**Hand-over after the visit: desk lamp for an office furniture supplier**

The customer equips offices and study rooms in Britain. They want a balanced-arm desk lamp that stands freely on the desk, since many of their tenants may not clamp or drill anything. It sits in the middle of their price range: cost matters, but it must not feel flimsy. They expect to take 60,000 a year.

**Light.** Standard E27 bulb, up to 60 W at 230 V and up to 60 mm across by 110 mm long. The bulb must not stick out of the shade.

**Where the light goes**
- The bulb reaches 550 mm out from the point where the arm turns on its base.
- The shade's mouth can be set anywhere from 250 to 600 mm above the desk.
- The arm turns through at least 240 degrees and must not wind up the cord.
- The head tilts through 100 degrees and rolls through 150.
- Moving the arm changes the head's aim by no more than 3 degrees.

**Handling.** One hand moves it, with no more than 8 N at the head. It stays where it is left, and the base stays down while it is moved. Expect ten moves a day for ten years. People will carry it by the arm.

**Size and mass.** The base fits a 240 mm circle. The whole lamp weighs 6.5 kg at most.

**Mains.** BS 1363 plug, at least 1.5 m of free cord, and a switch within reach of someone seated. Double insulated, for dry rooms. It has to pass EN 60598-2-4, including standing on a 6 degree slope in its worst position.

Processes and suppliers are open.

---

### What the brief turns into

Three demands pull against each other: long reach, a light touch and a free-standing base. I estimate the head (shade, cap, holder and bulb) at 0.35 kg. The load cases are:

- 8 N from a hand at the head, also against the end stops
- a downward push at full reach until the base lifts
- the base hanging from the arm when the lamp is carried

### Carrying the head without effort

With the upper arm level, the head, wrist and tubes ask for about 1.5 N m at the elbow.

| Option | At the brief's limits | Result |
|---|---|---|
| Friction only | lifting works against weight and friction: 2 × 1.5 / 0.31 = 9.7 N | over 8 N |
| Counterweight on a 100 mm tail | 1.5 / (9.81 × 0.1) = 1.5 kg more, high up | breaks the mass limit |
| Extension springs | about 20 g for a pair, near balance | chosen |
| Single-tube arms | the head turns with each arm, up to 104° | loses its aim |
| Parallelogram arms | the head keeps its angle | chosen |

Each arm has two springs, one on each side, so that the pull stays central. All are 1 mm wire wound to 8.5 mm outside.

- **Upper pair:** 68 coils give 80,000 / (8 × 7.5³ × 68) = 0.35 N/mm. Hooked 134 mm along the arm, they supply 1.55 N m when it is level, which carries 0.5 kg at 310 mm. Fully stretched, each pulls 30.5 N. The coils then see 1.2 × 8 × 30.5 × 7.5 / π = 700 MPa. The hooks see more, about 1.1 × 16 × 30.5 × 7.5 / π = 1,280 MPa in bending, so the wire's grade and the hooks' life must be settled before release.
- **Lower pair:** 84 coils give 0.28 N/mm, and 20 N each at the back stop.

Friction covers what the springs miss. Nylon washers rub at the pivots, and disc springs keep them squeezed as the nylon settles. One knob at the elbow squeezes both arms' joints together.

### Reach and height

The lower arm is 372 mm between pivots and the upper 310 mm. The lower arm stops 13° past upright, where its rear tube meets a boss between the horns of the bracket's plates. Reach to the bulb's centre is then 41 + 85 + 310 + 29 + 85 = 550 mm. An upper arm of 297 mm would fall 13 mm short.

The upper arm stops 60° above level, where its underside tube meets a post between the elbow plates. Near upright its two tubes would touch, with their axes only 8 mm apart. There 0.2 mm of play in one pivot would turn the head by 1.4°, and the shade would meet the arm after about 90° of tilt. At 60° the axes are 36.5 × sin 41° = 24 mm apart, and the same play turns the head by 0.5°.

The shade has room there too. Tilted 100° from facing outward, its rolled edge lies 45 mm behind the head's bolt and 92 mm below it. The underside tube's axis starts 29 mm behind that bolt and 25.5 mm below, so the two are (92 − 25.5) × cos 60° − (45 − 29) × sin 60° = 19 mm apart. They would touch at 6 mm.

With the shade facing down, its mouth can be set from about 160 mm (lower arm forward, upper arm folded down) to about 650 mm (lower arm upright, upper arm at its top stop).

### A base that stays down

The weight is an iron disc 230 mm across and 19.5 mm thick. Three wide wells underneath, round the cover's screws, keep it to about 5 kg. With narrow wells it would weigh 5.7 kg and take the lamp past its 6.5 kg. Concrete would need some 50 mm of height for the same mass. The disc stands on a 228 mm felt pad, so the tipping edge is 114 mm from its centre.

I compare two bases by the downward push at the head that lifts them, with the shade level at full reach and the arm's own mass ignored:

- **210 mm across, 4.3 kg of iron, post 79.5 mm behind the middle:** (4.3 × 99 − 0.35 × 350) × 9.81 / 350 = 8.5 N in front, but (4.3 × 99 − 0.35 × 492) × 9.81 / 492 = 5.1 N with the arm turned 140° to the back
- **239 mm across, 5 kg of iron, post in the middle:** (5 × 114 − 0.35 × 414) × 9.81 / 414 = 10 N, all round

The larger base wins, since a hand may use 8 N on any side.

### Turning without winding the cord

A steel pin turns in the post. A side screw runs in the pin's groove, so the base comes along when the lamp is lifted by its arm. A small pin pressed across the groove meets that screw and ends the turn at 280°.

The flat cord, 5.4 × 3.4 mm, runs inside the rear and top tubes, whose bore is 6.4 mm square. Plastic guides lift it over the pivot screws, and a ribbed grip anchors it at the foot.

### Aiming the head

One bolt squeezes two plates onto a split block, and the block onto the stem. So one knob sets both tilt and roll. At 230 N of bolt force:

- **Tilt:** friction 2 × 0.2 × 230 × 4 = 370 N mm, against 240 N mm from the head's weight
- **Roll:** friction about 125 N mm, against 86

### Bulb and heat

The longest bulb ends 91 mm below the stem's axis, and the dome runs to 93 mm. Air leaves through twelve slots in the cap, 913 mm² in all. The shade twists onto three dimples in the cap.

### Pieces, materials and processes at 60,000 a year

| Pieces | Material | Process | What it asks of the shape |
|---|---|---|---|
| Weight | cast iron | sand cast, drilled | draft, rounded wells |
| Base cover | ABS | moulded, painted | 2.5 mm wall, 1.5° draft |
| Post, friction block, stem | zinc | die cast | even walls, draft |
| Joint plates, holder bracket | steel DC01 | stamped | round corners, holes clear of edges |
| Arm tubes | steel S235 | cut, drilled; front pair bent | bends clear of holes |
| Cap, shade | steel DC01, 0.5 mm | drawn, pierced | generous radii, curled rim |
| Swivel and cross pins, stop posts, sleeves, knob and foot bolts | steel C10C | cold headed | round steps, rolled grooves |
| Fillers, guides, grip, elbow spacers | PA6 | moulded | thin walls, draft |
| Knobs | PA6-GF30 | moulded | pocket for the nut |
| Tube plugs, knob caps | TPE | moulded | soft barbs |
| Springs | spring steel | coiled | index 7.5 |
| Pad | felt | die cut | plain disc |

Bought: holder, bulb, cord with plug, cord switch, cord bushing, disc springs, washers, foot spacers and standard fasteners.

### Order of assembly

1. Bolt the post to the weight, screw on the cover and glue on the pad.
2. Feed the cord through grip, guides and tubes, then push the end pieces home.
3. Wire the holder and build cap, bracket and stem.
4. Weld the base plates to the swivel pin, coat them and press in the stop pin. Stack foot, elbow and wrist on their bolts.
5. Fit the knobs and hook on the springs.
6. Drop the pin into the post and set the side screw.
7. Twist on the shade, fit the bulb and the cord switch, and test.

### Check against the brief

| Target | Verdict |
|---|---|
| Bulb 60 × 110 mm inside the shade | met, by 2 mm |
| 60 W at 230 V | heat to be tested |
| Reach 550 mm | met: 550 mm |
| Mouth 250 to 600 mm high | met: about 160 to 650 mm |
| Turn 240°, roll 150° | met: 280°, 180° |
| Tilt 100° | met: over 100° at the upper arm's top stop, 115° with the arm lower |
| Aim within 3° | to be measured, above all with the lower arm fully back; play can exceed it, see below |
| 8 N at most, base stays down | force to be tested; base missed: 8 N lifts it, see below |
| Stays where left | to be tested with the knobs eased |
| Ten years of use, carrying by the arm | to be tested |
| Base within 240 mm | met: 239 mm |
| 6.5 kg at most | to be weighed; estimate 6.4 kg |
| 1.5 m of free cord, BS 1363 plug, switch in reach | met: about 1.8 m, switch in the cord |
| EN 60598-2-4, double insulation, 6° slope | to be tested |
| Mid-range cost, not flimsy | not costed; feel to be judged on a sample |

**Weak spots, and what must change**

- With the lower arm fully back, its axes are only 36 × sin 24° = 15 mm apart. There 0.2 mm of play in one pivot turns the head by 0.8°, against 0.5° at the upper arm's top stop, and the pivots add up: the lower arm's four come to 4 × 0.8 = 3.2°, over the 3° allowed. Their holes, drawn 0.2 to 0.3 mm wider than the screws, need a closer fit, and the aim must be measured in both places.
- The horn stands 13.5 mm behind the front pivot. With the lower arm upright its springs still pull backward with 28 N × 19.4 mm = 0.54 N m. The foot's washers hold about 0.7 N m when new. Worn and slippery, they will need the knob.
- With the knob eased, the upper arm moves at an estimated 0.8 to 1.7 N, and the lower arm goes back from upright at about 0.7 N, so a bump can shift either.
- Pushed on against its forward stop with the upper arm raised, the arm lifts the base at about (5 × 114 − 0.35 × 259) × 9.81 / 739 = 6.4 N. That is more than the estimated 3.9 N that moves the arm but under the 8 N that a hand may use, and the 6.5 kg allowed leave no room for more iron. Holding a level push of 8 N there takes (8 × 739 / 9.81 + 0.35 × 259) / 114 = 6.1 kg of iron, which the model that follows doesn't have. Before release the customer must either allow a lamp of about 7.5 kg or accept the lower limit.

design.py (build123d, millimetres) builds the pieces and their assembly, and ends with product, the parts list, where each made piece names the folder of its shop programs. Its other words: bodies: what moves as one, the first standing still; joins: how the copies of a body hold; joints: a tree, each at 0 in the pose drawn; holds_by: the pair that keeps a setting, or hand, or load; stops: copies that meet at the end of a range; loops: pins that close a linkage; springs: their two ends; cables: drawn only; order: each copy with the way it comes from, and how far; show: about six seconds of the product at work; comes_out: pulls right out; yearly: how many are made in a year; spec: the ratings, loads, sizes and flows of such a product; turn: leaves its place by turning. Part 1 of 2:

FILE: design.py
"""Balanced-arm desk lamp: two sprung parallelograms on a weighted base, E27, 60 W at most."""
from math import acos, asin, atan2, cos, degrees, radians, sin, tan

from build123d import *


UP = (Align.CENTER, Align.CENTER, Align.MIN)
DOWN = (Align.CENTER, Align.CENTER, Align.MAX)


def polar(length, angle):
    return Vector(length * cos(radians(angle)), length * sin(radians(angle)))


# Base
BASE_D, BASE_H, BASE_EDGE, BASE_TURN = 239, 24, 3, -14.5
COVER_WALL, COVER_GAP, DRAFT = 2.5, 1.5, 1.5
RIB_PITCH, RIB_W, RIB_H, RIB_COUNT, RIB_FIELD, RIB_TURN = 7.7, 5, 0.4, 29, 229, -9.5
PAD_D, PAD_T = 228, 2
WEIGHT_D, WEIGHT_TOP, CAST_DRAFT = 230, BASE_H - COVER_WALL, 5
WELL_TOP, BOLT_WELL_D, SCREW_WELL_D = 12, 30, 68
BOSS_CIRCLE, BOSS_COUNT, BOSS_D, BOSS_L, BOSS_PILOT, BOSS_HOLE = 120, 3, 6, 8.5, 2.3, 7
POST_OFFSET, POST_TOP, POST_FOOT_D, POST_TOP_D = 0, 72, 26.5, 17
SPIGOT_D, SPIGOT_L, SPIGOT_HOLE, BASE_BOLT = 14, 6, 14.5, 8
BORE_D, BORE_DEPTH, POCKET_H = 12, 38, 10
SIDE_SCREW, SIDE_SCREW_Z = 4, 43
PIN_D, PIN_L, PIN_GROOVE_D, PIN_GROOVE_W, TANG_H = 11.85, 35, 9.5, 4.8, 11
PIN_COLLAR_D, PIN_COLLAR_H = 15, 2
WELD_RIDGE_W, WELD_RIDGE_H = 2, 1
STOP_PIN_D, STOP_PIN_L, STOP_PIN_TOP, STOP_HOLE, STOP_HOLE_FLOOR = 3, 6, 5.8, 2.98, -1.5  # top and floor from the swivel's axis

# Linkage, as (x, z) in the plane of the arms
LOWER_ARM, LOWER_ANGLE, LOWER_LINK = 372, 54.8, polar(36, 10)
UPPER_ARM, UPPER_ANGLE, UPPER_LINK = 310, 137.3, polar(36.5, 79)
FOOT_FRONT, HORN = Vector(-41, 89.5), Vector(-27.5, 152)
FOOT_REAR = FOOT_FRONT + LOWER_LINK
ELBOW = FOOT_FRONT + polar(LOWER_ARM, LOWER_ANGLE)
ELBOW_REAR, ELBOW_TOP = ELBOW + LOWER_LINK, ELBOW + UPPER_LINK
WRIST = ELBOW + polar(UPPER_ARM, UPPER_ANGLE)
WRIST_TOP, CLAMP_LINK = WRIST + UPPER_LINK, Vector(-29, 25.5)
CLAMP = WRIST + CLAMP_LINK
CROSS_PIN_AT, SPRING_PIN_AT = 204, 134  # along the front tubes and the underside tube
CROSS_PIN = FOOT_FRONT + polar(CROSS_PIN_AT, LOWER_ANGLE)
SPRING_PIN = ELBOW + polar(SPRING_PIN_AT, UPPER_ANGLE)
LOWER_SWING, UPPER_SWING, TILT_SWING, SWIVEL_SWING = (-21, 48.4), (-17.3, 87), (-50.5, 65), 140

# Tubes, plates and what lies between them
TUBE, TUBE_WALL, TUBE_R = 8, 0.8, 1
END_M3, END_M4 = 4.5, 7  # from a pivot to the end of its tube
HOLE_M3, HOLE_M4, PUNCHED_M3 = 3.2, 4.3, 3.4
NOTCH_L, NOTCH_FLOOR = 25, 3  # way in for the cord, from the end and above the axis
PLATE_T, EAR_R, WASHER_T = 1.5, 6.5, 0.8
GAP = TUBE + 2 * WASHER_T
PLATE_OUT = GAP / 2 + PLATE_T
FOOT_SPACER, ELBOW_SPACER = 15, 3
FILLER_WALL, FILLER_H, FILLER_DRAFT, FOOT_BOSS_R, HORN_BOSS_R = 2, GAP - 0.3, 0.8, 5.5, 4.5  # the plates squeeze the pivots, not the walls
STOP_POST_AT, STOP_POST_R, SPIGOT_R, SPIGOT_LEAD, STOP_POST_HOLE = 11.6, 1.9, 1.45, 0.3, 4.2  # ends the upper arm's fold
STOP_POST = polar(STOP_POST_AT, UPPER_ANGLE + UPPER_SWING[1] + degrees(asin((TUBE / 2 + STOP_POST_R) / STOP_POST_AT)))
TOP_POST = polar(STOP_POST_AT, UPPER_ANGLE + UPPER_SWING[0] - degrees(asin((TUBE / 2 + STOP_POST_R) / STOP_POST_AT)))  # ends its rise, 60 degrees above level
PIVOT_DISC, FOOT_DISC = (8, 3.2, 0.3, 0.25), (10, 4.2, 0.6, 0.25)  # disc springs: outside, bore, thickness, cone
PIVOT_DISC_H, FOOT_DISCS_H = 0.35, 1.3  # as squeezed: 105 N on an M3 pivot, 530 N from the foot's pair, which lies rim to rim
SPACER_D, BRAKE_D = 8, 12
FRONT_WIDE = PLATE_OUT + WASHER_T + FOOT_SPACER + TUBE / 2
FRONT_NARROW = PLATE_OUT + ELBOW_SPACER + TUBE / 2
CRANK_AT, CRANK_ANGLE, CRANK_R = 226, 7.5, 40
CRANK_RUN = (FRONT_WIDE - FRONT_NARROW) / tan(radians(CRANK_ANGLE))
PLUG_HEAD, PLUG_L, SADDLE_TO, HOOD_FROM, HOOD_TOP = 1.2, 4, 3.4, 4, 7.2
CORD_W, CORD_T, CORD_PLAY = 5.4, 3.4, 0.5  # flat cord 2 x 0.75 mm2; it slides in its guides as the joints bend
CORD_RISE = 4.4  # the cord's middle, as it passes over a pivot screw
CORE_HALF = TUBE / 2 - TUBE_WALL - 0.1  # what fills a notched tube end, and backs its walls
GRIP_EXIT, GRIP_BEND, GRIP_END, GRIP_RIBS, GRIP_BITE, GRIP_WEB, GRIP_LIP = 9.5, 3.7, 28, (22.5, 26), 0.5, 0.7, 1

# Springs and their anchors
SPRING_D, SPRING_WIRE = 8.5, 1  # wound with the coils just touching, without initial tension
# The horn stands behind the front pivot, so the lower springs leave up to 0.6 N m to the sprung pivots; the upper ones leave 0.13 N m.
LOWER_COILS, LOWER_FREE, UPPER_COILS, UPPER_FREE = 84, 99, 68, 84
ANCHOR_D, GROOVE_D, GROOVE_W, GROOVE_IN = 6.5, 5.2, 1.6, 2
ANCHOR_END = 14.8
UPPER_END = ANCHOR_END + PIVOT_DISC_H
SHORT_SLEEVE, LONG_SLEEVE, SPRING_Y, UPPER_SPRING_Y = ANCHOR_END - PLATE_OUT, UPPER_END - TUBE / 2, ANCHOR_END - GROOVE_IN, UPPER_END - GROOVE_IN
CROSS_SPIGOT_D, CROSS_SPIGOT_L = 3.9, 5
LOWER_SPRING_L = (CROSS_PIN - HORN).length + GROOVE_D + SPRING_WIRE
UPPER_SPRING_L = (SPRING_PIN - ELBOW_TOP).length + GROOVE_D + SPRING_WIRE

# Knobs
KNOB_H, HUB_H, HUB_D, LOBE_AT, LOBE_R, KNOB_WALL = 13, 5, 12.5, 12.2, 3.3, 1.7
NUT_AF, NUT_H, NUT_SEAT, KNOB_CAP_D = 7, 3.2, 2.5, 9
KNOB_CAP_H = KNOB_H - NUT_SEAT - NUT_H - 0.2
BOLT_D, BOLT_PITCH, BOLT_THREAD, BOLT_HEAD_D, BOLT_HEAD_H, BOLT_CROWN = 4, 0.7, 10, 8.5, 2, 1.5
FOOT_BOLT_L, ELBOW_BOLT_L, HEAD_BOLT_L, KNURL_D, KNURL_L = 69, 43, 21, HOLE_M4 + 0.08, 1.4

# Head: z along the cap, x along the stem, the origin where they cross
TILT, ROLL = 39, 9
STEM_L, STEM_DROP, STEM_D, STEM_NECK = 63, 6.2, 7, 6  # cap's axis to the clamp bolt, and how far the stem runs below that
BLOCK_L, BLOCK_SPLIT, SEAT_PLAY, LUG_W, LUG_T = 13, 0.25, 0.1, 5, 3
PEG_D, PEG_L, PEG_AT = 1.8, 2, 2.9
COLLAR_D, COLLAR_L, TAIL_R = 12, 2, 4.4
TILT_POST = Location(CLAMP_LINK, TILT_SWING[1] - TILT) * Pos(BLOCK_L / 2 + 0.4 + STOP_POST_R, TAIL_R - STEM_DROP + STOP_POST_R)  # ends the tilt downward
PRONG = 1.5  # of the head filler's fork
TAB_AT, TAB_W, TAB_H = 0.4, 6, 10  # behind the knob
FLANGE_T, FLANGE_W, FLANGE_SCREWS = 2.5, 8, (-10, 10)
PILOT_D, PILOT_L, PILOT_HOLE = 4, 2, 4.3  # centres the stem on cap and bracket
SHEET = 0.5
CAP_R, CAP_MOUTH, CAP_TOP, CAP_ROUND = 31.5, -17, 64, 22
CAP_FLAT, CAP_FLAT_FROM = 29.6, -14.1  # seat of the stem and the holder bracket
VENT_W, VENT_L, VENT_Z, VENT_STEP = 3, 26, 25, 360 / 14
VENT_ANGLES = [VENT_STEP * (k + 0.5) for k in range(1, 13)]
DIMPLE_Z, DIMPLE_R, DIMPLE_H, DIMPLE_TURN = -11, 2.3, 1.2, -33
DIMPLES = (70, 180, 290)  # wider apart across the flat
BUSH_Z, BUSH_ROOM = 35, 14  # the cord bushing passes the cap and snaps into the bracket
NECK_R, NECK_TOP, NECK_RELIEF, TWIST, RAMP = 30.8, -3, -16.3, 14, 4
RELIEF_W, RELIEF_ANGLE = 33.5, -DIMPLE_TURN - TWIST / 2
SHADE_RIM, SHOULDER = (88, -93), 63
BEAD_D, BEAD_TURN = 3.2, 305  # the rim is rolled until its cut edge lies against the dome
BRACKET_W, BRACKET_FOOT, BRACKET_Z, THREAD_COLLAR = 20, -14, 45, 1.3
HOLDER_SCREWS, HOLDER_DEPTH, TERMINAL_AT = (-7, 7), 26, 9  # the holder's fixing holes, and from its back to contact and terminals
BRACKET_END = -12
BULB_D, BULB_L, CONTACT_Z = 55, 98, BRACKET_Z - HOLDER_DEPTH


def belt(*wheels):
    """The face inside a belt laid anticlockwise round (centre, radius) wheels; a negative radius makes a hollow."""
    with BuildLine(mode=Mode.PRIVATE) as outline:
        runs = []
        for (a, ra), (b, rb) in zip(wheels, wheels[1:] + wheels[:1]):
            way = Vector(b) - Vector(a)
            out = polar(1, degrees(atan2(way.Y, way.X) - acos((ra - rb) / way.length)))
            runs.append(Line(Vector(a) + out * ra, Vector(b) + out * rb))
        for before, after in zip(runs, runs[1:] + runs[:1]):
            TangentArc(before @ 1, after @ 0, tangent=before % 1)
    return Face(outline.wire())


def turned(*points):
    """The solid that an outline of (radius, z) corners sweeps about z."""
    with BuildPart(mode=Mode.PRIVATE) as body:
        with BuildSketch(Plane.XZ):
            Polygon(*points, align=None)
        revolve(axis=Axis.Z)
    return body.part


def boss_places(z):
    return [Pos(0, 0, z) * Pos(polar(BOSS_CIRCLE / 2, 360 / BOSS_COUNT * (k + 0.5))) for k in range(BOSS_COUNT)]


def make_base_cover():
    ceiling, rib_r = BASE_H - COVER_WALL, (RIB_W**2 / 4 + RIB_H**2) / (2 * RIB_H)
    with BuildPart() as ribs:
        with BuildSketch(Plane.YZ.rotated((0, 0, RIB_TURN))):
            with Locations((0, BASE_H + RIB_H - rib_r)):
                with GridLocations(RIB_PITCH, 0, RIB_COUNT, 1):
                    Circle(rib_r)
        extrude(amount=BASE_D / 2, both=True)
        with Locations((0, 0, BASE_H)):
            Cone(RIB_FIELD / 2, RIB_FIELD / 2 - 3, 1, align=UP, mode=Mode.INTERSECT)
    with BuildPart() as cover:
        with BuildSketch(Plane.XY.offset(COVER_GAP)):
            Circle(BASE_D / 2)
        extrude(amount=BASE_H - COVER_GAP, taper=DRAFT)
        fillet(cover.edges().sort_by(Axis.Z)[-1], BASE_EDGE)
        with BuildSketch(Plane.XY.offset(COVER_GAP)):
            Circle(BASE_D / 2 - COVER_WALL)
        extrude(amount=ceiling - COVER_GAP, taper=DRAFT, mode=Mode.SUBTRACT)
        fillet(cover.edges().filter_by_position(Axis.Z, ceiling - 0.1, ceiling + 0.1), 1)
        add(ribs.part)
        with Locations(*boss_places(ceiling)):
            Cone(BOSS_D / 2 - 0.15, BOSS_D / 2, BOSS_L, align=DOWN)
        with Locations(*boss_places(ceiling - BOSS_L)):
            Cylinder(BOSS_PILOT / 2, BOSS_L + 0.5, align=UP, mode=Mode.SUBTRACT)
        with Locations((POST_OFFSET, 0, ceiling)):
            Cone(POST_FOOT_D / 2 + 0.4, POST_FOOT_D / 2 + 0.3, COVER_WALL + 1, align=UP, mode=Mode.SUBTRACT)
    return cover.part


def make_weight(drilled=True):
    """Solid, but for the wells in which the screws and the post's bolt lie; the screws' are wide, to keep it to 5 kg."""
    with BuildPart() as weight:
        with BuildSketch(Plane.XY.offset(WEIGHT_TOP)):
            Circle(WEIGHT_D / 2)
        extrude(amount=PAD_T - WEIGHT_TOP, taper=DRAFT)
        with BuildSketch(Plane.XY.offset(PAD_T)):
            with Locations((POST_OFFSET, 0)):
                Circle(BOLT_WELL_D / 2)
            with Locations(*boss_places(0)):
                Circle(SCREW_WELL_D / 2)
        extrude(amount=WELL_TOP - PAD_T, taper=CAST_DRAFT, mode=Mode.SUBTRACT)
        fillet(weight.edges().filter_by_position(Axis.Z, WELL_TOP - 0.1, WELL_TOP + 0.1), 2.5)
        if drilled:
            with Locations((POST_OFFSET, 0)):
                Hole(SPIGOT_HOLE / 2)
            with Locations(*boss_places(0)):
                Hole(BOSS_HOLE / 2)
    return weight.part


def make_pad():
    with BuildPart() as pad:
        Cylinder(PAD_D / 2, PAD_T, align=UP)
    return pad.part


def make_post(machined=True):
    foot, floor = WEIGHT_TOP - SPIGOT_L, POST_TOP - BORE_DEPTH
    with BuildPart() as post:
        add(turned((0, foot), (SPIGOT_D / 2 - 0.2, foot), (SPIGOT_D / 2, WEIGHT_TOP), (POST_FOOT_D / 2, WEIGHT_TOP), (POST_TOP_D / 2, POST_TOP), (0, POST_TOP)))
        fillet(post.edges().sort_by(Axis.Z)[-1], 0.6)
        with Locations((0, 0, WEIGHT_TOP)):  # a ring of pockets keeps the walls even
            with PolarLocations((POST_FOOT_D + SPIGOT_D) / 4 - 0.6, 10, start_angle=18):
                Cone(2.1, 1.2, POCKET_H, align=UP, mode=Mode.SUBTRACT)
        fillet(post.edges().filter_by_position(Axis.Z, WEIGHT_TOP + POCKET_H - 0.1, WEIGHT_TOP + POCKET_H + 0.1), 0.6)
        if machined:  # reamed bore, M8 below it, M4 at the side
            add(turned((0, foot), (BASE_BOLT / 2, foot), (BASE_BOLT / 2, floor - 1.2), (BORE_D / 2, floor), (BORE_D / 2, POST_TOP), (0, POST_TOP)), mode=Mode.SUBTRACT)
            with Locations(Location((0, 0, SIDE_SCREW_Z), (0, 90, 0))):
                Cylinder(SIDE_SCREW / 2, POST_FOOT_D, align=UP, mode=Mode.SUBTRACT)
    return post.part


def tang_corners():
    """A ridge on each side is the projection for a plate's weld."""
    half, shoulder = GAP / 2, GAP / 2 - WELD_RIDGE_H
    side = [(half, shoulder), (WELD_RIDGE_W / 2, half), (-WELD_RIDGE_W / 2, half), (-half, shoulder)]
    return side + [(-x, -y) for x, y in side]


def make_swivel_pin():
    r, groove_z = PIN_D / 2, SIDE_SCREW_Z - POST_TOP
    with BuildPart() as pin:
        add(turned((0, -PIN_L), (r - 0.8, -PIN_L), (r, 0.8 - PIN_L), (r, 0), (PIN_COLLAR_D / 2, 0), (PIN_COLLAR_D / 2, PIN_COLLAR_H), (0, PIN_COLLAR_H)))
        with BuildSketch(Plane.XY.offset(PIN_COLLAR_H)):
            Polygon(*tang_corners(), align=None)
        extrude(amount=TANG_H)
        with BuildSketch(Plane.XY.offset(groove_z)):  # the side screw runs here
            Circle(PIN_D)
            Circle(PIN_GROOVE_D / 2, mode=Mode.SUBTRACT)
        extrude(amount=PIN_GROOVE_W / 2, both=True, mode=Mode.SUBTRACT)
        with Locations(Location((-STOP_HOLE_FLOOR, 0, groove_z), (0, -90, 0))):  # a pin across the groove ends the turn
            Cylinder(STOP_HOLE / 2, PIN_D, align=UP, mode=Mode.SUBTRACT)
    return pin.part


# The joint plates: the (centre, radius) wheels that their outlines run round, and their (centre, diameter) holes
HEEL = POST_TOP + PIN_COLLAR_H + 3
BASE_OUTLINE = [(FOOT_FRONT, EAR_R), ((-4, HEEL), 3), ((3.5, HEEL), 3), ((2, 91), EAR_R), ((-22, 149), 5), (HORN, 5.5), ((-35, 110.5), -14)]
BASE_HOLES = [(FOOT_FRONT, HOLE_M4), (HORN, HOLE_M3), (FOOT_REAR, HOLE_M3)]
ELBOW_OUTLINE = [((0, 0), EAR_R), (STOP_POST, 4), ((9, -15), -7), (LOWER_LINK, EAR_R), (UPPER_LINK, EAR_R), ((6, 17), -11)]
ELBOW_HOLES = [((0, 0), HOLE_M4), (LOWER_LINK, HOLE_M3), (UPPER_LINK, HOLE_M3)]
HEAD_OUTLINE = [((0, 0), EAR_R), ((6, 18), -10.5), (UPPER_LINK, EAR_R), (CLAMP_LINK, EAR_R)]
HEAD_HOLES = [((0, 0), HOLE_M3), (UPPER_LINK, HOLE_M3), (CLAMP_LINK, HOLE_M4)]


def plate(outline, holes, thickness=PLATE_T):
    with BuildPart(mode=Mode.PRIVATE) as blank:
        with BuildSketch():
            add(outline)
            for place, d in holes:
                with Locations(place):
                    Circle(d / 2, mode=Mode.SUBTRACT)
        extrude(amount=thickness)
    return blank.part


def make_base_plate():
    return plate(belt(*BASE_OUTLINE), BASE_HOLES)


def make_elbow_plate():
    """Without the outline's last hollow, where the top stop's post stands."""
    return plate(belt(*ELBOW_OUTLINE[:-1]), [*ELBOW_HOLES, (STOP_POST, HOLE_M3), (TOP_POST, HOLE_M3)])


def make_head_plate():
    with BuildSketch() as outline:
        add(belt(*HEAD_OUTLINE))
        with Locations(CLAMP_LINK + (TAB_AT, 0)):  # the stem's collar meets this tab before the cord can be pinched
            RectangleRounded(TAB_W, TAB_H, 1, align=(Align.CENTER, Align.MIN))
        fillet([v for v in vertices() if abs(abs(v.X - CLAMP_LINK.X - TAB_AT) - TAB_W / 2) < 0.01 and 0 < v.Y - CLAMP_LINK.Y < TAB_H - 1.1], 0.75)
    return plate(outline.sketch, [*HEAD_HOLES, (TILT_POST.position, HOLE_M3)])


def rim(wheels, *window):
    """A wall along a plate's edge, as far as it lies in the window."""
    with BuildSketch(mode=Mode.PRIVATE) as wall:
        add(belt(*wheels))
        add(belt(*[(centre, radius - FILLER_WALL) for centre, radius in wheels]), mode=Mode.SUBTRACT)
        Polygon(*window, align=None, mode=Mode.INTERSECT)
    return wall.sketch


def make_foot_filler():
    """Closes the bracket's front and spaces its plates; its upper boss stops the rear tube."""
    with BuildPart() as filler:
        with BuildSketch():
            add(rim(BASE_OUTLINE, FOOT_FRONT, FOOT_FRONT + (28, 8), HORN + (6, -8), HORN, HORN + (-14, 0)))
        extrude(amount=FILLER_H, taper=FILLER_DRAFT)
        for (place, d), r in zip(BASE_HOLES, (FOOT_BOSS_R, HORN_BOSS_R)):
            with Locations(place):
                Cone(r, r - 0.1, GAP, align=UP)
                Cone(d / 2, d / 2 + 0.1, GAP, align=UP, mode=Mode.SUBTRACT)
    return filler.part


def make_elbow_filler():
    """Closes the elbow's hollow; its cheek is the far washer of all three pivots, and it carries the lower arm's back stop."""
    r, back = FILLER_WALL / 2, LOWER_ANGLE + LOWER_SWING[0]
    pad = [(LOWER_LINK + polar(TUBE / 2 + r, back + 90) - polar(along, back), r) for along in (23, 15)]
    with BuildPart() as filler:
        add(plate(belt(*ELBOW_OUTLINE), [*ELBOW_HOLES, (STOP_POST, STOP_POST_HOLE)], WASHER_T))
        with BuildSketch(Plane.XY.offset(WASHER_T)):
            add(rim(ELBOW_OUTLINE, (9.5, 3), (21, 3), (21, 24), (14, 29), (9.5, 24)))
            add([belt(*pad), belt(pad[0], ((13, 7), r))])  # the rear tube lands here
            fillet(vertices().sort_by_distance(pad[0][0] + (r, 2 * r))[0], r)
        extrude(amount=FILLER_H - WASHER_T, taper=FILLER_DRAFT)
    return filler.part

def make_head_filler():
    """Closes the wrist's lower edge; its cheek is the far washer of both pivots, and a fork in it locates it on the stop post."""
    with BuildSketch() as swept:  # by the friction block and the stem
        with Locations(CLAMP_LINK):
            Circle(15)
        with Locations(TILT_POST * Pos(-STOP_POST_R, -STOP_POST_HOLE / 2 - PRONG)):
            Rectangle(20, 20, align=Align.MIN, mode=Mode.SUBTRACT)
        with Locations(TILT_POST * Pos(-STOP_POST_R, 0)):
            SlotCenterToCenter(2 * STOP_POST_R, STOP_POST_HOLE)
    with BuildPart() as filler:
        add(plate(belt(*HEAD_OUTLINE) - swept.sketch, HEAD_HOLES[:2], WASHER_T))
        with BuildSketch(Plane.XY.offset(WASHER_T)):
            add(rim(HEAD_OUTLINE, (-8, 4.5), (-18.5, 13.7), (-24, 7.5), (-13.5, -1.7)))
        extrude(amount=FILLER_H - WASHER_T, taper=FILLER_DRAFT)
    return filler.part


def make_stop_post():
    """Its ends rest in both plates of a joint; its shoulders keep it there, and leave the plates free to squeeze."""
    with BuildPart() as post:
        Cylinder(SPIGOT_R, 2 * PLATE_OUT)
        chamfer(post.edges().filter_by(GeomType.CIRCLE), SPIGOT_LEAD)
        Cylinder(STOP_POST_R, FILLER_H)
    return post.part


def tube_section():
    with BuildSketch(mode=Mode.PRIVATE) as section:
        RectangleRounded(TUBE, TUBE, TUBE_R)
        RectangleRounded(TUBE - 2 * TUBE_WALL, TUBE - 2 * TUBE_WALL, TUBE_R - TUBE_WALL, mode=Mode.SUBTRACT)
    return section.sketch

def make_front_tube():
    with BuildPart() as tube:
        with BuildLine(Plane.XZ):
            FilletPolyline((-END_M4, FRONT_WIDE), (CRANK_AT, FRONT_WIDE), (CRANK_AT + CRANK_RUN, FRONT_NARROW), (LOWER_ARM + END_M4, FRONT_NARROW), radius=CRANK_R)
        with BuildSketch(Plane((-END_M4, 0, FRONT_WIDE), (0, 1, 0), (1, 0, 0))):
            add(tube_section())
        sweep()
        with Locations((0, 0), (LOWER_ARM, 0)):
            Hole(HOLE_M4 / 2)
        with Locations((CROSS_PIN_AT, 0, FRONT_WIDE)):  # inner wall only, for the cross pin
            Cylinder(HOLE_M4 / 2, TUBE, align=DOWN, mode=Mode.SUBTRACT)
    return tube.part


def cord_tube(length):
    with BuildPart() as tube:
        with BuildSketch(Plane.YZ.offset(-END_M3)):
            add(tube_section())
        extrude(amount=length + 2 * END_M3)
        with Locations((0, 0), (length, 0)):
            Hole(HOLE_M3 / 2)
        with BuildSketch():  # a notch at each end takes a cord guide
            with Locations((-END_M3, NOTCH_FLOOR), (length + END_M3, NOTCH_FLOOR)):
                Rectangle(2 * NOTCH_L, TUBE, align=(Align.CENTER, Align.MIN))
        extrude(amount=TUBE, both=True, mode=Mode.SUBTRACT)
    return tube.part


def make_rear_tube():
    return cord_tube(LOWER_ARM)


def make_top_tube():
    return cord_tube(UPPER_ARM)


def make_underside_tube():
    with BuildPart() as tube:
        with BuildSketch(Plane.YZ.offset(-END_M4)):
            add(tube_section())
        extrude(amount=UPPER_ARM + 2 * END_M4)
        Hole(HOLE_M4 / 2)
        with Locations((SPRING_PIN_AT, 0), (UPPER_ARM, 0)):
            Hole(HOLE_M3 / 2)
    return tube.part


def make_tube_plug():
    bore = TUBE - 2 * TUBE_WALL
    with BuildPart() as plug:
        with BuildSketch():
            RectangleRounded(TUBE, TUBE, TUBE_R)
        extrude(amount=PLUG_HEAD)
        chamfer(plug.edges().group_by(Axis.Z)[-1], 0.4)
        with BuildSketch():
            RectangleRounded(bore - 0.2, bore - 0.2, 0.8)
        extrude(amount=-PLUG_L / 2)
        with BuildSketch(Plane.XY.offset(-PLUG_L / 2)):  # a soft barb, squeezed by the tube's bore
            RectangleRounded(bore + 0.6, bore + 0.6, 0.8)
        extrude(amount=-PLUG_L / 2, taper=14)
        Cylinder(1.8, PLUG_L, align=DOWN, mode=Mode.SUBTRACT)
    return plug.part


def make_cord_guide():
    """Plugs a notched tube end, lifts the cord over the pivot screw and roofs the notch; the screw pins it."""
    half, back, tip = CORE_HALF, -END_M3 - PLUG_HEAD, NOTCH_L - END_M3 - 0.3
    with BuildPart() as guide:
        with BuildSketch():
            Polygon((back, -TUBE / 2), (-END_M3, -TUBE / 2), (-END_M3, NOTCH_FLOOR), (tip, NOTCH_FLOOR), (tip, HOOD_TOP - 2), (tip - 1.5, HOOD_TOP - 1),
                    (HOOD_FROM, HOOD_TOP), (HOOD_FROM, CORD_RISE), (back, CORD_RISE), align=None)
        extrude(amount=TUBE / 2 - 0.1, both=True)
        with BuildSketch():
            Polygon((-END_M3, -half), (SADDLE_TO, -half), (SADDLE_TO, NOTCH_FLOOR), (-END_M3, NOTCH_FLOOR), align=None)
            Circle(HOLE_M3 / 2, mode=Mode.SUBTRACT)
            with Locations((tip - 1, NOTCH_FLOOR)):  # a lip covers the tube's cut edge
                Rectangle(4, 0.8, align=(Align.MIN, Align.MAX))
        extrude(amount=half, both=True)
        with BuildSketch(Plane.YZ):  # saddle
            with Locations((CORD_RISE, 0)):
                SlotOverall(CORD_W + CORD_PLAY, CORD_T + CORD_PLAY, rotation=90)
        extrude(amount=END_M3 + PLUG_HEAD, both=True, mode=Mode.SUBTRACT)
        with BuildSketch():  # room under the hood
            Polygon((SADDLE_TO, -half), (tip - 1, -half), (tip - 1, HOOD_TOP - 2.1), (SADDLE_TO, HOOD_TOP - 0.8), align=None)
        extrude(amount=(CORD_W + CORD_PLAY) / 2, both=True, mode=Mode.SUBTRACT)
        with Locations((-END_M3 + 1.2, 1.4, 0)):  # cored out beside the screw
            Box(1.6, TUBE, 4, align=(Align.CENTER, Align.MAX, Align.CENTER), mode=Mode.SUBTRACT)
    return guide.part


def make_cord_grip():
    """Plugs the rear tube's foot, anchors the cord and turns it out to the rear. The cord is threaded through the eye and laid in from the side; the tube shuts the ribs on it."""
    back, tip, mouth = -END_M3 - PLUG_HEAD, NOTCH_L - END_M3 - 0.3, CORD_T / 2
    with BuildSketch() as outside:
        Polygon((back, -TUBE / 2), (-END_M3, -TUBE / 2), (-END_M3, NOTCH_FLOOR), (tip, NOTCH_FLOOR), (tip, HOOD_TOP - 2), (tip - 1.5, HOOD_TOP - 1),
                (HOOD_FROM, HOOD_TOP), (HOOD_FROM - 2, CORD_RISE), (back, CORD_RISE), align=None)
    with BuildSketch(Plane.XY.offset(GRIP_WEB - CORE_HALF)) as hollows:
        with BuildLine():
            FilletPolyline((GRIP_END + 1, 0), (GRIP_EXIT, 0), (GRIP_EXIT, HOOD_TOP + 1), radius=GRIP_BEND)
        trace(line_width=CORD_T)
        with Locations((GRIP_EXIT, NOTCH_FLOOR)):
            Rectangle(2 * CORD_T, HOOD_TOP, align=(Align.CENTER, Align.MIN), mode=Mode.SUBTRACT)
        with Locations(*[(x, side * (mouth + 0.3)) for x in GRIP_RIBS for side in (-1, 1)]):
            Circle(GRIP_BITE + 0.3, mode=Mode.SUBTRACT)
        with Locations((4.6, 1)):  # cored out
            RectangleRounded(3, 5.4, 1)
        with Locations((15.6, 3.8)):
            SlotOverall(5.5, 2)
    with BuildPart() as grip:
        extrude(outside.sketch, GAP / 2 - 0.25, both=True)
        with BuildSketch():
            Polygon((-END_M3, -CORE_HALF), (GRIP_END - 1, -CORE_HALF), (GRIP_END, 0.5 - CORE_HALF), (GRIP_END, CORE_HALF - 0.5), (GRIP_END - 1, CORE_HALF), (-END_M3, CORE_HALF), align=None)
        extrude(amount=CORE_HALF, both=True)
        extrude(hollows.sketch, GAP, dir=(0, 0, 1), mode=Mode.SUBTRACT)
        with BuildSketch(Plane((GRIP_EXIT, NOTCH_FLOOR, 0), (1, 0, 0), (0, 1, 0))):  # a closed eye keeps the cord off the notch's cut edges
            RectangleRounded(CORD_T + CORD_PLAY, CORD_W + CORD_PLAY, 1)
        extrude(amount=HOOD_TOP, taper=-2, mode=Mode.SUBTRACT)
        fillet(grip.faces().sort_by(Axis.Y)[-1].inner_wires()[0].edges(), GRIP_LIP)
        Hole(HOLE_M3 / 2)
    return grip.part


def groove(z):
    """Corners of a spring's groove in an anchor."""
    return (ANCHOR_D / 2, z - GROOVE_W / 2), (GROOVE_D / 2, z - GROOVE_W / 2), (GROOVE_D / 2, z + GROOVE_W / 2), (ANCHOR_D / 2, z + GROOVE_W / 2)


def make_cross_pin():
    half, r = FRONT_WIDE - TUBE / 2, CROSS_SPIGOT_D / 2
    tip = half + CROSS_SPIGOT_L
    with BuildPart() as pin:
        add(turned((0, 0), (ANCHOR_D / 2, 0), *groove(SPRING_Y), (ANCHOR_D / 2, half), (r, half), (r, tip - 0.4), (r - 0.4, tip), (0, tip)))
        mirror(about=Plane.XY)
    return pin.part


def sleeve(length):
    return turned((HOLE_M3 / 2, 0), (ANCHOR_D / 2, 0), *groove(length - GROOVE_IN), (ANCHOR_D / 2, length), (HOLE_M3 / 2, length))


def make_short_sleeve():
    return sleeve(SHORT_SLEEVE)


def make_long_sleeve():
    return sleeve(LONG_SLEEVE)


def make_elbow_spacer():
    """The lower arm's brake disc, squeezed by the elbow knob."""
    return turned((HOLE_M4 / 2, 0), (BRAKE_D / 2, 0), (BRAKE_D / 2 - 0.05, ELBOW_SPACER), (HOLE_M4 / 2, ELBOW_SPACER))


def knob_bolt(length):
    """M4 at the tip, and knurled under the head so that it can't turn with its knob or nut."""
    r = BOLT_D / 2  # the knurl's crests stand 0.3 over the hole; it is drawn plain, at its mean size
    with BuildPart() as bolt:
        add(turned((0, -length), (r, -length), (r, -KNURL_L - 0.4), (KNURL_D / 2, -KNURL_L), (KNURL_D / 2, 0), (BOLT_HEAD_D / 2, 0), (BOLT_HEAD_D / 2, BOLT_HEAD_H), (0, BOLT_HEAD_H)))
        fillet(bolt.edges().sort_by(Axis.Z)[-1], BOLT_CROWN)
    return bolt.part


def make_foot_bolt():
    return knob_bolt(FOOT_BOLT_L)


def make_elbow_bolt():
    return knob_bolt(ELBOW_BOLT_L)


def make_head_bolt():
    return knob_bolt(HEAD_BOLT_L)


def spring(length):  # the coils are drawn as a plain tube, and the open hooks as closed loops
    mean = SPRING_D - SPRING_WIRE
    with BuildPart() as coil:
        with BuildSketch(Plane.XY.offset(mean - SPRING_WIRE / 4)):
            Circle(SPRING_D / 2)
            Circle(SPRING_D / 2 - SPRING_WIRE, mode=Mode.SUBTRACT)
        extrude(amount=length - 2 * mean + SPRING_WIRE / 2)
        with Locations((0, 0, mean + SPRING_WIRE / 4), (0, 0, length - mean - SPRING_WIRE / 4)):
            Box(mean, 1.2 * SPRING_WIRE, SPRING_WIRE)
        with Locations((0, 0, mean / 2), (0, 0, length - mean / 2)):
            Torus(mean / 2, SPRING_WIRE / 2, rotation=(90, 0, 0))
        Cylinder(SPRING_D, length, align=UP, mode=Mode.INTERSECT)
    return coil.part


def make_lower_spring():
    return spring(LOWER_SPRING_L)


def make_upper_spring():
    return spring(UPPER_SPRING_L)


def lobes(inset):
    return belt(*[w for a in (0, 120, 240) for w in ((polar(LOBE_AT, a), LOBE_R - inset), (polar(32.6, a + 60), -25 - inset))])


def make_knob():
    with BuildPart() as knob:
        with BuildSketch(Plane.XY.offset(HUB_H)):
            add(lobes(0))
        extrude(amount=KNOB_H - HUB_H, taper=2)
        fillet(knob.edges().group_by(Axis.Z)[-1], 1)
        with BuildSketch(Plane.XY.offset(HUB_H)):  # hollow from behind
            add(lobes(KNOB_WALL))
            Circle(HUB_D / 2 + 0.6, mode=Mode.SUBTRACT)
        extrude(amount=KNOB_H - HUB_H - KNOB_WALL, taper=2, mode=Mode.SUBTRACT)
        Cone(HUB_D / 2 - 0.2, HUB_D / 2, HUB_H, align=UP)
        with BuildSketch(Plane.XY.offset(NUT_SEAT + NUT_H)):  # keys an ISO 4032 M4 nut
            RegularPolygon(NUT_AF / 2 + 0.09, 6, major_radius=False)
        extrude(amount=-NUT_H, taper=0.7, mode=Mode.SUBTRACT)
        with BuildSketch(Plane.XY.offset(KNOB_H)):
            Circle(KNOB_CAP_D / 2)
        extrude(amount=NUT_SEAT + NUT_H - KNOB_H, taper=1, mode=Mode.SUBTRACT)
        Hole(HOLE_M4 / 2 + 0.1)
    return knob.part


def make_knob_cap():
    """Shuts the nut in its pocket, and holds by a soft barb."""
    r = KNOB_CAP_D / 2
    return turned((0, 0), (r, 0), (r - 0.05, -2), (r + 0.25, -2), (r - 0.1, -3.5), (r - 0.3, -KNOB_CAP_H), (r - 1.4, -KNOB_CAP_H), (r - 1.55, -1.2), (0, -1.2))


def stem_seat():
    """The friction block's groove: half round, it presses the stem's neck with its crown, so that the knob doesn't spread its lips."""
    with BuildPart(mode=Mode.PRIVATE) as cutter:
        with Locations((0, -STEM_DROP, -SEAT_PLAY)):
            Cylinder(STEM_NECK / 2 + SEAT_PLAY, BLOCK_L + 2, rotation=(0, 90, 0))
    return cutter.part


def make_friction_block():
    """Half of the clamp: its groove grips the stem, its heel bears on the other half."""
    r, low = BLOCK_L / 2, -STEM_DROP - 4.5
    with BuildPart() as block:
        with BuildSketch():
            add(belt(((0, 0), r), ((1 - r, low + 1), 1), ((r - 1, low + 1), 1)))
            with Locations((0, LUG_T / 2 - STEM_DROP)):  # the stem's lug swings in this slot
                Rectangle(LUG_W + 0.8, BLOCK_L, align=(Align.CENTER, Align.MAX), mode=Mode.SUBTRACT)
            Circle(HOLE_M4 / 2, mode=Mode.SUBTRACT)
        extrude(amount=GAP / 2, taper=1)
        with Locations((0, r - 2.5)):
            Box(2 * BLOCK_L, 2 * BLOCK_L, BLOCK_SPLIT, align=(Align.CENTER, Align.MAX, Align.MIN), mode=Mode.SUBTRACT)
        with Locations((PEG_AT, PEG_AT, BLOCK_SPLIT)):  # a peg and a socket key the halves together
            Cone(PEG_D / 2 - 0.05, PEG_D / 2, PEG_L, align=DOWN)
        with Locations((-PEG_AT, PEG_AT, BLOCK_SPLIT)):
            Cone(PEG_D / 2 + 0.14, PEG_D / 2 + 0.09, PEG_L, align=UP, mode=Mode.SUBTRACT)
        add(stem_seat(), mode=Mode.SUBTRACT)
    return block.part


def make_stem():
    front, back, face = STEM_L - BLOCK_L / 2 - 0.2, STEM_L + BLOCK_L / 2 + 0.2, CAP_FLAT + FLANGE_T
    with BuildPart() as stem:
        with BuildSketch(Plane.YZ.offset(CAP_FLAT)):
            SlotCenterToCenter(FLANGE_SCREWS[1] - FLANGE_SCREWS[0], FLANGE_W, rotation=90)
            with Locations(*[(0, z) for z in FLANGE_SCREWS]):
                Circle(PUNCHED_M3 / 2, mode=Mode.SUBTRACT)
        extrude(amount=FLANGE_T)
        with BuildSketch():  # draft on the flange's face
            Polygon((0, -10), (face - 0.15, -10), (face, 0), (face - 0.15, 10), (0, 10), align=None)
        extrude(amount=CAP_R, both=True, mode=Mode.INTERSECT)
        add(turned((0, CAP_FLAT - PILOT_L), (PILOT_D / 2 - 0.2, CAP_FLAT - PILOT_L), (PILOT_D / 2, CAP_FLAT), (STEM_D / 2, CAP_FLAT),
                   (STEM_D / 2, front - COLLAR_L - 0.6), (COLLAR_D / 2, front - COLLAR_L), (COLLAR_D / 2, front), (STEM_NECK / 2, front),
                   (STEM_NECK / 2, back), (TAIL_R, back), (TAIL_R, back + 2.4), (2.8, back + 4), (0, back + 4)), rotation=(0, 90, 0))
        fillet([e for e in edges().filter_by(GeomType.CIRCLE) if abs(e.radius - STEM_NECK / 2) < 0.01], 0.3)
        with Locations((STEM_L, 0, 0)):  # stops the roll at a quarter turn each way
            Box(LUG_W, LUG_T, GAP / 2 - 0.5, align=DOWN)
    return stem.part


def cap_form(inset):
    """The drawn cup as a solid, outside (0) or inside (SHEET)."""
    flat, step = CAP_FLAT - inset, CAP_FLAT_FROM - inset / 2
    with BuildPart(mode=Mode.PRIVATE) as form:
        with Locations((0, 0, CAP_MOUTH)):
            Cylinder(CAP_R - inset, CAP_TOP - CAP_MOUTH - inset, align=UP)
        fillet(form.edges().sort_by(Axis.Z)[-1], CAP_ROUND - inset)
        with BuildSketch(Plane.XZ):
            Polygon((flat, step), (flat + 2, step - 2), (flat + 2, CAP_TOP), (flat, CAP_TOP), align=None)
        extrude(amount=CAP_R, both=True, mode=Mode.SUBTRACT)
    return form.part


def make_cap(dimpled=True):
    dimples = [polar(CAP_R - DIMPLE_H + DIMPLE_R - SHEET, DIMPLE_TURN + a) + (0, 0, DIMPLE_Z) for a in DIMPLES]
    with BuildPart() as hollow:
        add(cap_form(SHEET))
        if dimpled:  # the shade's bayonet catches
            with Locations(*dimples):
                Sphere(DIMPLE_R, mode=Mode.SUBTRACT)
    with BuildPart() as cap:
        add(cap_form(0))
        add(hollow.part, mode=Mode.SUBTRACT)
        if dimpled:
            with Locations(*dimples):
                Sphere(DIMPLE_R - SHEET, mode=Mode.SUBTRACT)
        with BuildSketch(*[Plane.YZ.rotated((0, 0, a)) for a in VENT_ANGLES]):
            with Locations((0, VENT_Z)):
                SlotOverall(VENT_L, VENT_W, rotation=90)
        extrude(amount=CAP_R + 1, mode=Mode.SUBTRACT)
        with BuildSketch(Plane.YZ):
            with Locations((0, BUSH_Z)):
                Circle(BUSH_ROOM / 2)
            Circle(PILOT_HOLE / 2)
            with Locations(*[(0, z) for z in FLANGE_SCREWS]):
                Circle(PUNCHED_M3 / 2)
        extrude(amount=CAP_R + 1, mode=Mode.SUBTRACT)
    return cap.part


def bayonet_slot():
    """Entry, throat and ramp for one dimple, as seen from outside the neck: twisting on draws the shoulder tight against the cap."""
    entry, half, rise = NECK_R * sin(radians(TWIST)), 1.9, tan(radians(RAMP))
    with BuildSketch(mode=Mode.PRIVATE) as slot:
        with Locations((0, DIMPLE_Z)):
            Polygon((-entry - 2.5, -2.2), (-4.4, -2.2), (-2.8, -1.4), (-1.2, -2.2), (3.5, -2.2), (3.5, half - 3.5 * rise),
                    (2.5 - entry, half + (entry - 2.5) * rise), (2.5 - entry, 12), (-entry - 2.5, 12), align=None)
        fillet(vertices(), 0.9)
    return slot.sketch


def neck_relief():
    """Clears the holder bracket while the shade is twisted on."""
    with BuildSketch(mode=Mode.PRIVATE) as relief:
        with Locations((0, NECK_RELIEF)):
            RectangleRounded(RELIEF_W, 18, 1.5, align=(Align.CENTER, Align.MIN))
    return relief.sketch


NECK_CUTS = [*[(bayonet_slot, a) for a in DIMPLES], (neck_relief, RELIEF_ANGLE)]


def shade_section(curled=True):
    """Neck, shoulder, dome and bead, one sheet thick; before it is curled, the bead ends in an upright leg."""
    r, bead_r = NECK_R - SHEET / 2, (BEAD_D - SHEET) / 2
    with BuildLine(mode=Mode.PRIVATE) as middle:
        neck = Line((r, NECK_TOP), (r, CAP_MOUTH + 0.6))
        shoulder = JernArc(neck @ 1, neck % 1, 1.25, SHOULDER)
        dome = TangentArc(shoulder @ 1, SHADE_RIM, tangent=shoulder % 1)
        turn = BEAD_TURN if curled else (dome % 1).get_angle(Vector(0, 1))
        bead = JernArc(dome @ 1, dome % 1, bead_r, turn)
        if not curled:
            PolarLine(bead @ 1, bead_r * radians(BEAD_TURN - turn), 90)
    sides = [[[e @ t + (e % t).rotate(Axis.Z, 90) * s * SHEET / 2 for t in (0, 0.5, 1)] for e in middle.wire().order_edges()] for s in (1, -1)]
    with BuildLine(mode=Mode.PRIVATE) as outline:
        for a, m, b in sides[0] + sides[1]:
            Line(a, b) if ((a + b) / 2 - m).length < 1e-6 else ThreePointArc(a, m, b)
        for end in (0, -1):
            Line(sides[0][end][end], sides[1][end][end])
    return Face(outline.wire())


def make_shade(curled=True):
    with BuildPart() as shade:
        with BuildSketch(Plane.XZ):
            add(shade_section(curled))
        revolve(axis=Axis.Z)
        for cut, angle in NECK_CUTS:
            with BuildSketch(Plane.YZ.rotated((0, 0, angle))):
                add(cut())
            extrude(amount=NECK_R + 1, mode=Mode.SUBTRACT)
    return shade.part


def bush_hole():
    with BuildSketch(mode=Mode.PRIVATE) as hole:
        Circle(BUSH_HOLE / 2)
        Rectangle(BUSH_HOLE, BUSH_FLATS, mode=Mode.INTERSECT)
    return hole.sketch

def make_holder_bracket():
    back, t = CAP_FLAT - SHEET, PLATE_T
    with BuildPart() as bracket:
        with BuildSketch(Plane.XZ):
            Polygon((back, BRACKET_FOOT), (back, BRACKET_Z + t), (BRACKET_END, BRACKET_Z + t), (BRACKET_END, BRACKET_Z), (back - t, BRACKET_Z), (back - t, BRACKET_FOOT), align=None)
            fillet([v for v in vertices() if v.X == back and v.Y > 0], 2 * t)
            fillet([v for v in vertices() if v.X == back - t and v.Y == BRACKET_Z], t)
        extrude(amount=BRACKET_W / 2, both=True)
        fillet(bracket.edges().filter_by(Axis.X).group_by(Axis.Z)[0], 2)
        fillet(bracket.edges().filter_by(Axis.Z).group_by(Axis.X)[0], 2)
        with Locations(*[(x, 0, BRACKET_Z) for x in HOLDER_SCREWS]):
            Cylinder(PUNCHED_M3 / 2, t, align=UP, mode=Mode.SUBTRACT)
        with BuildSketch(Plane.YZ.offset(back - t)):  # drawn collars lengthen the M3 threads
            with Locations(*[(0, z) for z in FLANGE_SCREWS]):
                Circle((3 + t) / 2)
        extrude(amount=-THREAD_COLLAR)
        with BuildSketch(Plane.YZ):
            with Locations((0, BUSH_Z)):
                add(bush_hole())
            Circle(PILOT_HOLE / 2)
            with Locations(*[(0, z) for z in FLANGE_SCREWS]):
                Circle(3 / 2)
        extrude(amount=CAP_R, mode=Mode.SUBTRACT)
    return bracket.part


# Bought parts
def ring(d, bore, height):
    with BuildPart() as part:
        Cylinder(d / 2, height, align=UP)
        Hole(bore / 2)
    return part.part


def hexagon(across, height, bore=0):
    with BuildPart(mode=Mode.PRIVATE) as part:
        with BuildSketch():
            RegularPolygon(across / 2, 6, major_radius=False)
        extrude(amount=height)
        add(turned((bore / 2, 0), (across / 2, 0), (0.6 * across, 0.06 * across), (0.6 * across, height - 0.06 * across), (across / 2, height), (bore / 2, height)), mode=Mode.INTERSECT)
    return part.part


def lock_nut(d):
    across, body, height = {3: (5.5, 2.4, 4), 4: (7, 3.2, 5)}[d]
    with BuildPart() as nut:
        add(hexagon(across, body, d))
        add(turned((d / 2, body), (0.47 * across, body), (0.47 * across, height - 0.5), (0.4 * across, height), (d / 2, height)))
    return nut.part


def pan_screw(d, length):
    head, height = {2.9: (5.5, 2.4), 3: (5.6, 2.4), 4: (8, 3.1)}[d]
    with BuildPart() as screw:
        Cylinder(head / 2, height, align=UP)
        fillet(screw.edges().sort_by(Axis.Z)[-1], height / 2)
        with Locations(Location((0, 0, height), (0, 0, 0)), Location((0, 0, height), (0, 0, 90))):
            Box(0.55 * head, 0.13 * head, 0.6 * height, align=DOWN, mode=Mode.SUBTRACT)
        Cylinder(d / 2, length, align=DOWN)
    return screw.part


def make_base_bolt():
    with BuildPart() as bolt:
        add(hexagon(13, 8.1))
        add(turned((0, -20), (BASE_BOLT / 2, -20), (BASE_BOLT / 2, 0), (9, 0), (9, 1.2), (6, 2.6), (0, 2.6)))
    return bolt.part


def disc_spring(d, bore, thickness, cone):
    """Drawn unloaded."""
    return turned((d / 2, 0), (d / 2, thickness), (bore / 2, thickness + cone), (bore / 2, cone))


def make_stop_pin():
    with BuildPart() as pin:
        Cylinder(STOP_PIN_D / 2, STOP_PIN_L, align=UP)
        chamfer(pin.edges().filter_by(GeomType.CIRCLE), 0.3)
    return pin.part

def make_holder_body():
    """E27 lampholder, with two holes for tapping screws in its back and push-in terminals at its side."""
    floor = HOLDER_DEPTH - 1.5
    with BuildPart() as body:
        add(turned((0, 0), (13, 0), (13, 14), (19, floor - 2), (19, floor + 31), (17, floor + 31), (17, floor + 24.3),
                   (13.4, floor + 24.3), (13.4, floor + 23.5), (13.85, floor + 23.5), (13.85, floor), (0, floor)))
        with Locations(*[(x, 0) for x in HOLDER_SCREWS]):
            Cylinder(BOSS_PILOT / 2, 10, align=UP, mode=Mode.SUBTRACT)
        with Locations((0, -13, TERMINAL_AT)):
            Box(7, 8, 4, mode=Mode.SUBTRACT)
    return body.part


def make_holder_contacts():
    """E27 screw shell and centre contact."""
    with BuildPart() as contacts:
        with Locations((0, 0, HOLDER_DEPTH + 2.5)):
            Cylinder(13.8, 19.5, align=UP)
            Cylinder(13.35, 19.5, align=UP, mode=Mode.SUBTRACT)
        with Locations((0, 0, HOLDER_DEPTH)):
            Cylinder(3.5, 1.5, align=DOWN)
    return contacts.part


def make_bulb_cap():
    """E27 cap."""
    return turned((0, 0), (4, 0), (5.3, 1.2), (10.5, 4), (13.15, 6), (13.15, 23), (0, 23))


def make_bulb_globe():
    centre = BULB_L - BULB_D / 2
    join = polar(BULB_D / 2, -30) + (0, centre)
    with BuildPart() as globe:
        with BuildSketch(Plane.XZ):
            with BuildLine():
                ball = ThreePointArc((0, BULB_L), (BULB_D / 2, centre), join)
                TangentArc(join, (14.5, 31), tangent=ball % 1)
                Polyline((14.5, 31), (14.5, 23), (0, 23), (0, BULB_L))
            make_face()
        revolve(axis=Axis.Z)
    return globe.part


# Cord bushing, as sold
BUSH_HOLE = 10  # panel hole, diameter
BUSH_FLATS = 9  # panel hole, across its two flats
BUSH_PANEL = 2  # thickest panel; the thinnest is 0.8
BUSH_HEAD = 13  # head, largest width
BUSH_HEAD_T = 5.6  # head stands out from the panel
BUSH_LENGTH = 14  # length in all
BUSH_CORD_W = 5.4  # cord width
BUSH_CORD_H = 3.4  # cord height; equal to the width if round


def make_bush_bushing():
    tail, corner = BUSH_LENGTH - BUSH_HEAD_T, min(BUSH_CORD_W, BUSH_CORD_H) / 2 - 0.01
    with BuildPart() as bushing:
        Cylinder(BUSH_HOLE / 2 - 0.1, BUSH_PANEL + 0.1, align=(Align.CENTER, Align.CENTER, Align.MAX))
        with Locations((0, 0, -tail)):
            Cone(BUSH_HOLE / 2 - 0.9, BUSH_HOLE / 2 + 0.5, tail - BUSH_PANEL - 0.1, align=(Align.CENTER, Align.CENTER, Align.MIN))  # snaps behind the panel
        Box(2 * BUSH_HOLE, BUSH_FLATS - 0.2, 2 * BUSH_LENGTH, mode=Mode.INTERSECT)
        with BuildSketch():
            Circle(BUSH_HEAD / 2)
            Rectangle(BUSH_HEAD, BUSH_FLATS + 2.4, mode=Mode.INTERSECT)
        extrude(amount=BUSH_HEAD_T)
        fillet(bushing.faces().sort_by(Axis.Z)[-1].edges(), 0.8)
        with BuildSketch(Plane.XY.offset(-tail)):
            RectangleRounded(BUSH_CORD_W, BUSH_CORD_H, corner)
        extrude(amount=BUSH_LENGTH, mode=Mode.SUBTRACT)
        for y, z in ((0.5, -tail), (-0.5, -0.35 * tail), (0.5, 0.4 * BUSH_HEAD_T)):
            with BuildSketch(Plane.XY.offset(z)):
                with Locations((0, y)):
                    RectangleRounded(BUSH_CORD_W, BUSH_CORD_H, corner)
            extrude(amount=0.4 * tail, mode=Mode.SUBTRACT)  # what stays between are the ridges that bend and grip the cord
        with Locations((0, 0, -tail)):
            Box(2 * BUSH_HOLE, 0.3, tail, align=(Align.CENTER, Align.CENTER, Align.MIN), mode=Mode.SUBTRACT)  # split between the halves
        with Locations((0, 0, 0)):
            Box(BUSH_HEAD, 0.3, BUSH_HEAD_T, align=(Align.MAX, Align.CENTER, Align.MIN), mode=Mode.SUBTRACT)  # the other side of the head is the hinge
    return bushing.part


# Cord switch, as sold
SWITCH_L = 62  # length along the cord
SWITCH_W = 24  # width at the middle
SWITCH_H = 17.5  # shell height
SWITCH_END_W = 12  # width at the ends
SWITCH_END_H = 11  # height at the ends
SWITCH_ROCKER_L = 16  # rocker length
SWITCH_ROCKER_W = 9  # rocker width
SWITCH_TILT = 8  # rocker tilt each way
SWITCH_CORD_W = 5.8  # cord entry, across
SWITCH_CORD_H = 3.6  # cord entry, high
SWITCH_ENTRY = 9  # depth of the entry to the cord clamp


def switch_helper():
    """The closed shell, with a cord entry at each end."""
    with BuildPart() as shell:
        with BuildSketch():
            Rectangle(0.5 * SWITCH_L, SWITCH_W)
            Rectangle(SWITCH_L, SWITCH_END_W)
            make_hull()
            fillet([v for v in vertices() if abs(v.X) < 0.4 * SWITCH_L], 0.2 * SWITCH_L)
        extrude(amount=SWITCH_H)
        with BuildSketch(Plane.XZ):
            with Locations((0, SWITCH_H / 2)):
                Rectangle(0.6 * SWITCH_L, SWITCH_H)
                Rectangle(SWITCH_L, SWITCH_END_H)
            make_hull()
        extrude(amount=SWITCH_W, both=True, mode=Mode.INTERSECT)
        fillet(shell.edges(), 2.5)
        for side in (-1, 1):
            with BuildSketch(Plane((side * SWITCH_L / 2, 0, SWITCH_H / 2), (0, 1, 0), (-side, 0, 0))):
                RectangleRounded(SWITCH_CORD_W, SWITCH_CORD_H, 0.49 * SWITCH_CORD_H)
            extrude(amount=SWITCH_ENTRY, mode=Mode.SUBTRACT)
    return shell.part


def make_switch_base():
    with BuildPart() as base:
        add(switch_helper())
        with Locations((0, 0, SWITCH_H)):
            Box(2 * SWITCH_L, 2 * SWITCH_W, SWITCH_H, mode=Mode.SUBTRACT)
        with Locations((-0.23 * SWITCH_L, 0, 0), (0.23 * SWITCH_L, 0, 0)):  # sunk screws that hold the cover
            Cylinder(2.8, 4, mode=Mode.SUBTRACT)
            Box(4, 0.8, 6, mode=Mode.SUBTRACT)
    return base.part


def make_switch_cover():
    pivot = SWITCH_H - 0.2 * SWITCH_ROCKER_L
    with BuildPart() as cover:
        add(switch_helper())
        Box(2 * SWITCH_L, 2 * SWITCH_W, SWITCH_H, mode=Mode.SUBTRACT)
        with Locations((0, 0, SWITCH_H)):
            Box(SWITCH_ROCKER_L + 0.5, SWITCH_ROCKER_W + 0.4, SWITCH_H - 1, mode=Mode.SUBTRACT)
        with Locations(Location((0, 0, pivot), (90, 0, 0))):
            Cylinder(1.05, SWITCH_ROCKER_W + 2.4, mode=Mode.SUBTRACT)
    return cover.part


def make_switch_rocker():
    r, pivot = SWITCH_ROCKER_L / 2, SWITCH_H - 0.2 * SWITCH_ROCKER_L
    with BuildPart() as rocker:
        with BuildSketch(Plane.XZ):
            with Locations(Location((0, pivot, 0), (0, 0, SWITCH_TILT))):
                Circle(r)
                Polygon((-r, -1.5), (r, -1.5), (r, 0.58 * r), (0, 0.46 * r), (-r, 0.58 * r), align=None, mode=Mode.INTERSECT)
        extrude(amount=SWITCH_ROCKER_W / 2, both=True)
        with Locations(Location((0, 0, pivot), (90, 0, 0))):
            Cylinder(1, SWITCH_ROCKER_W + 2)
    return rocker.part
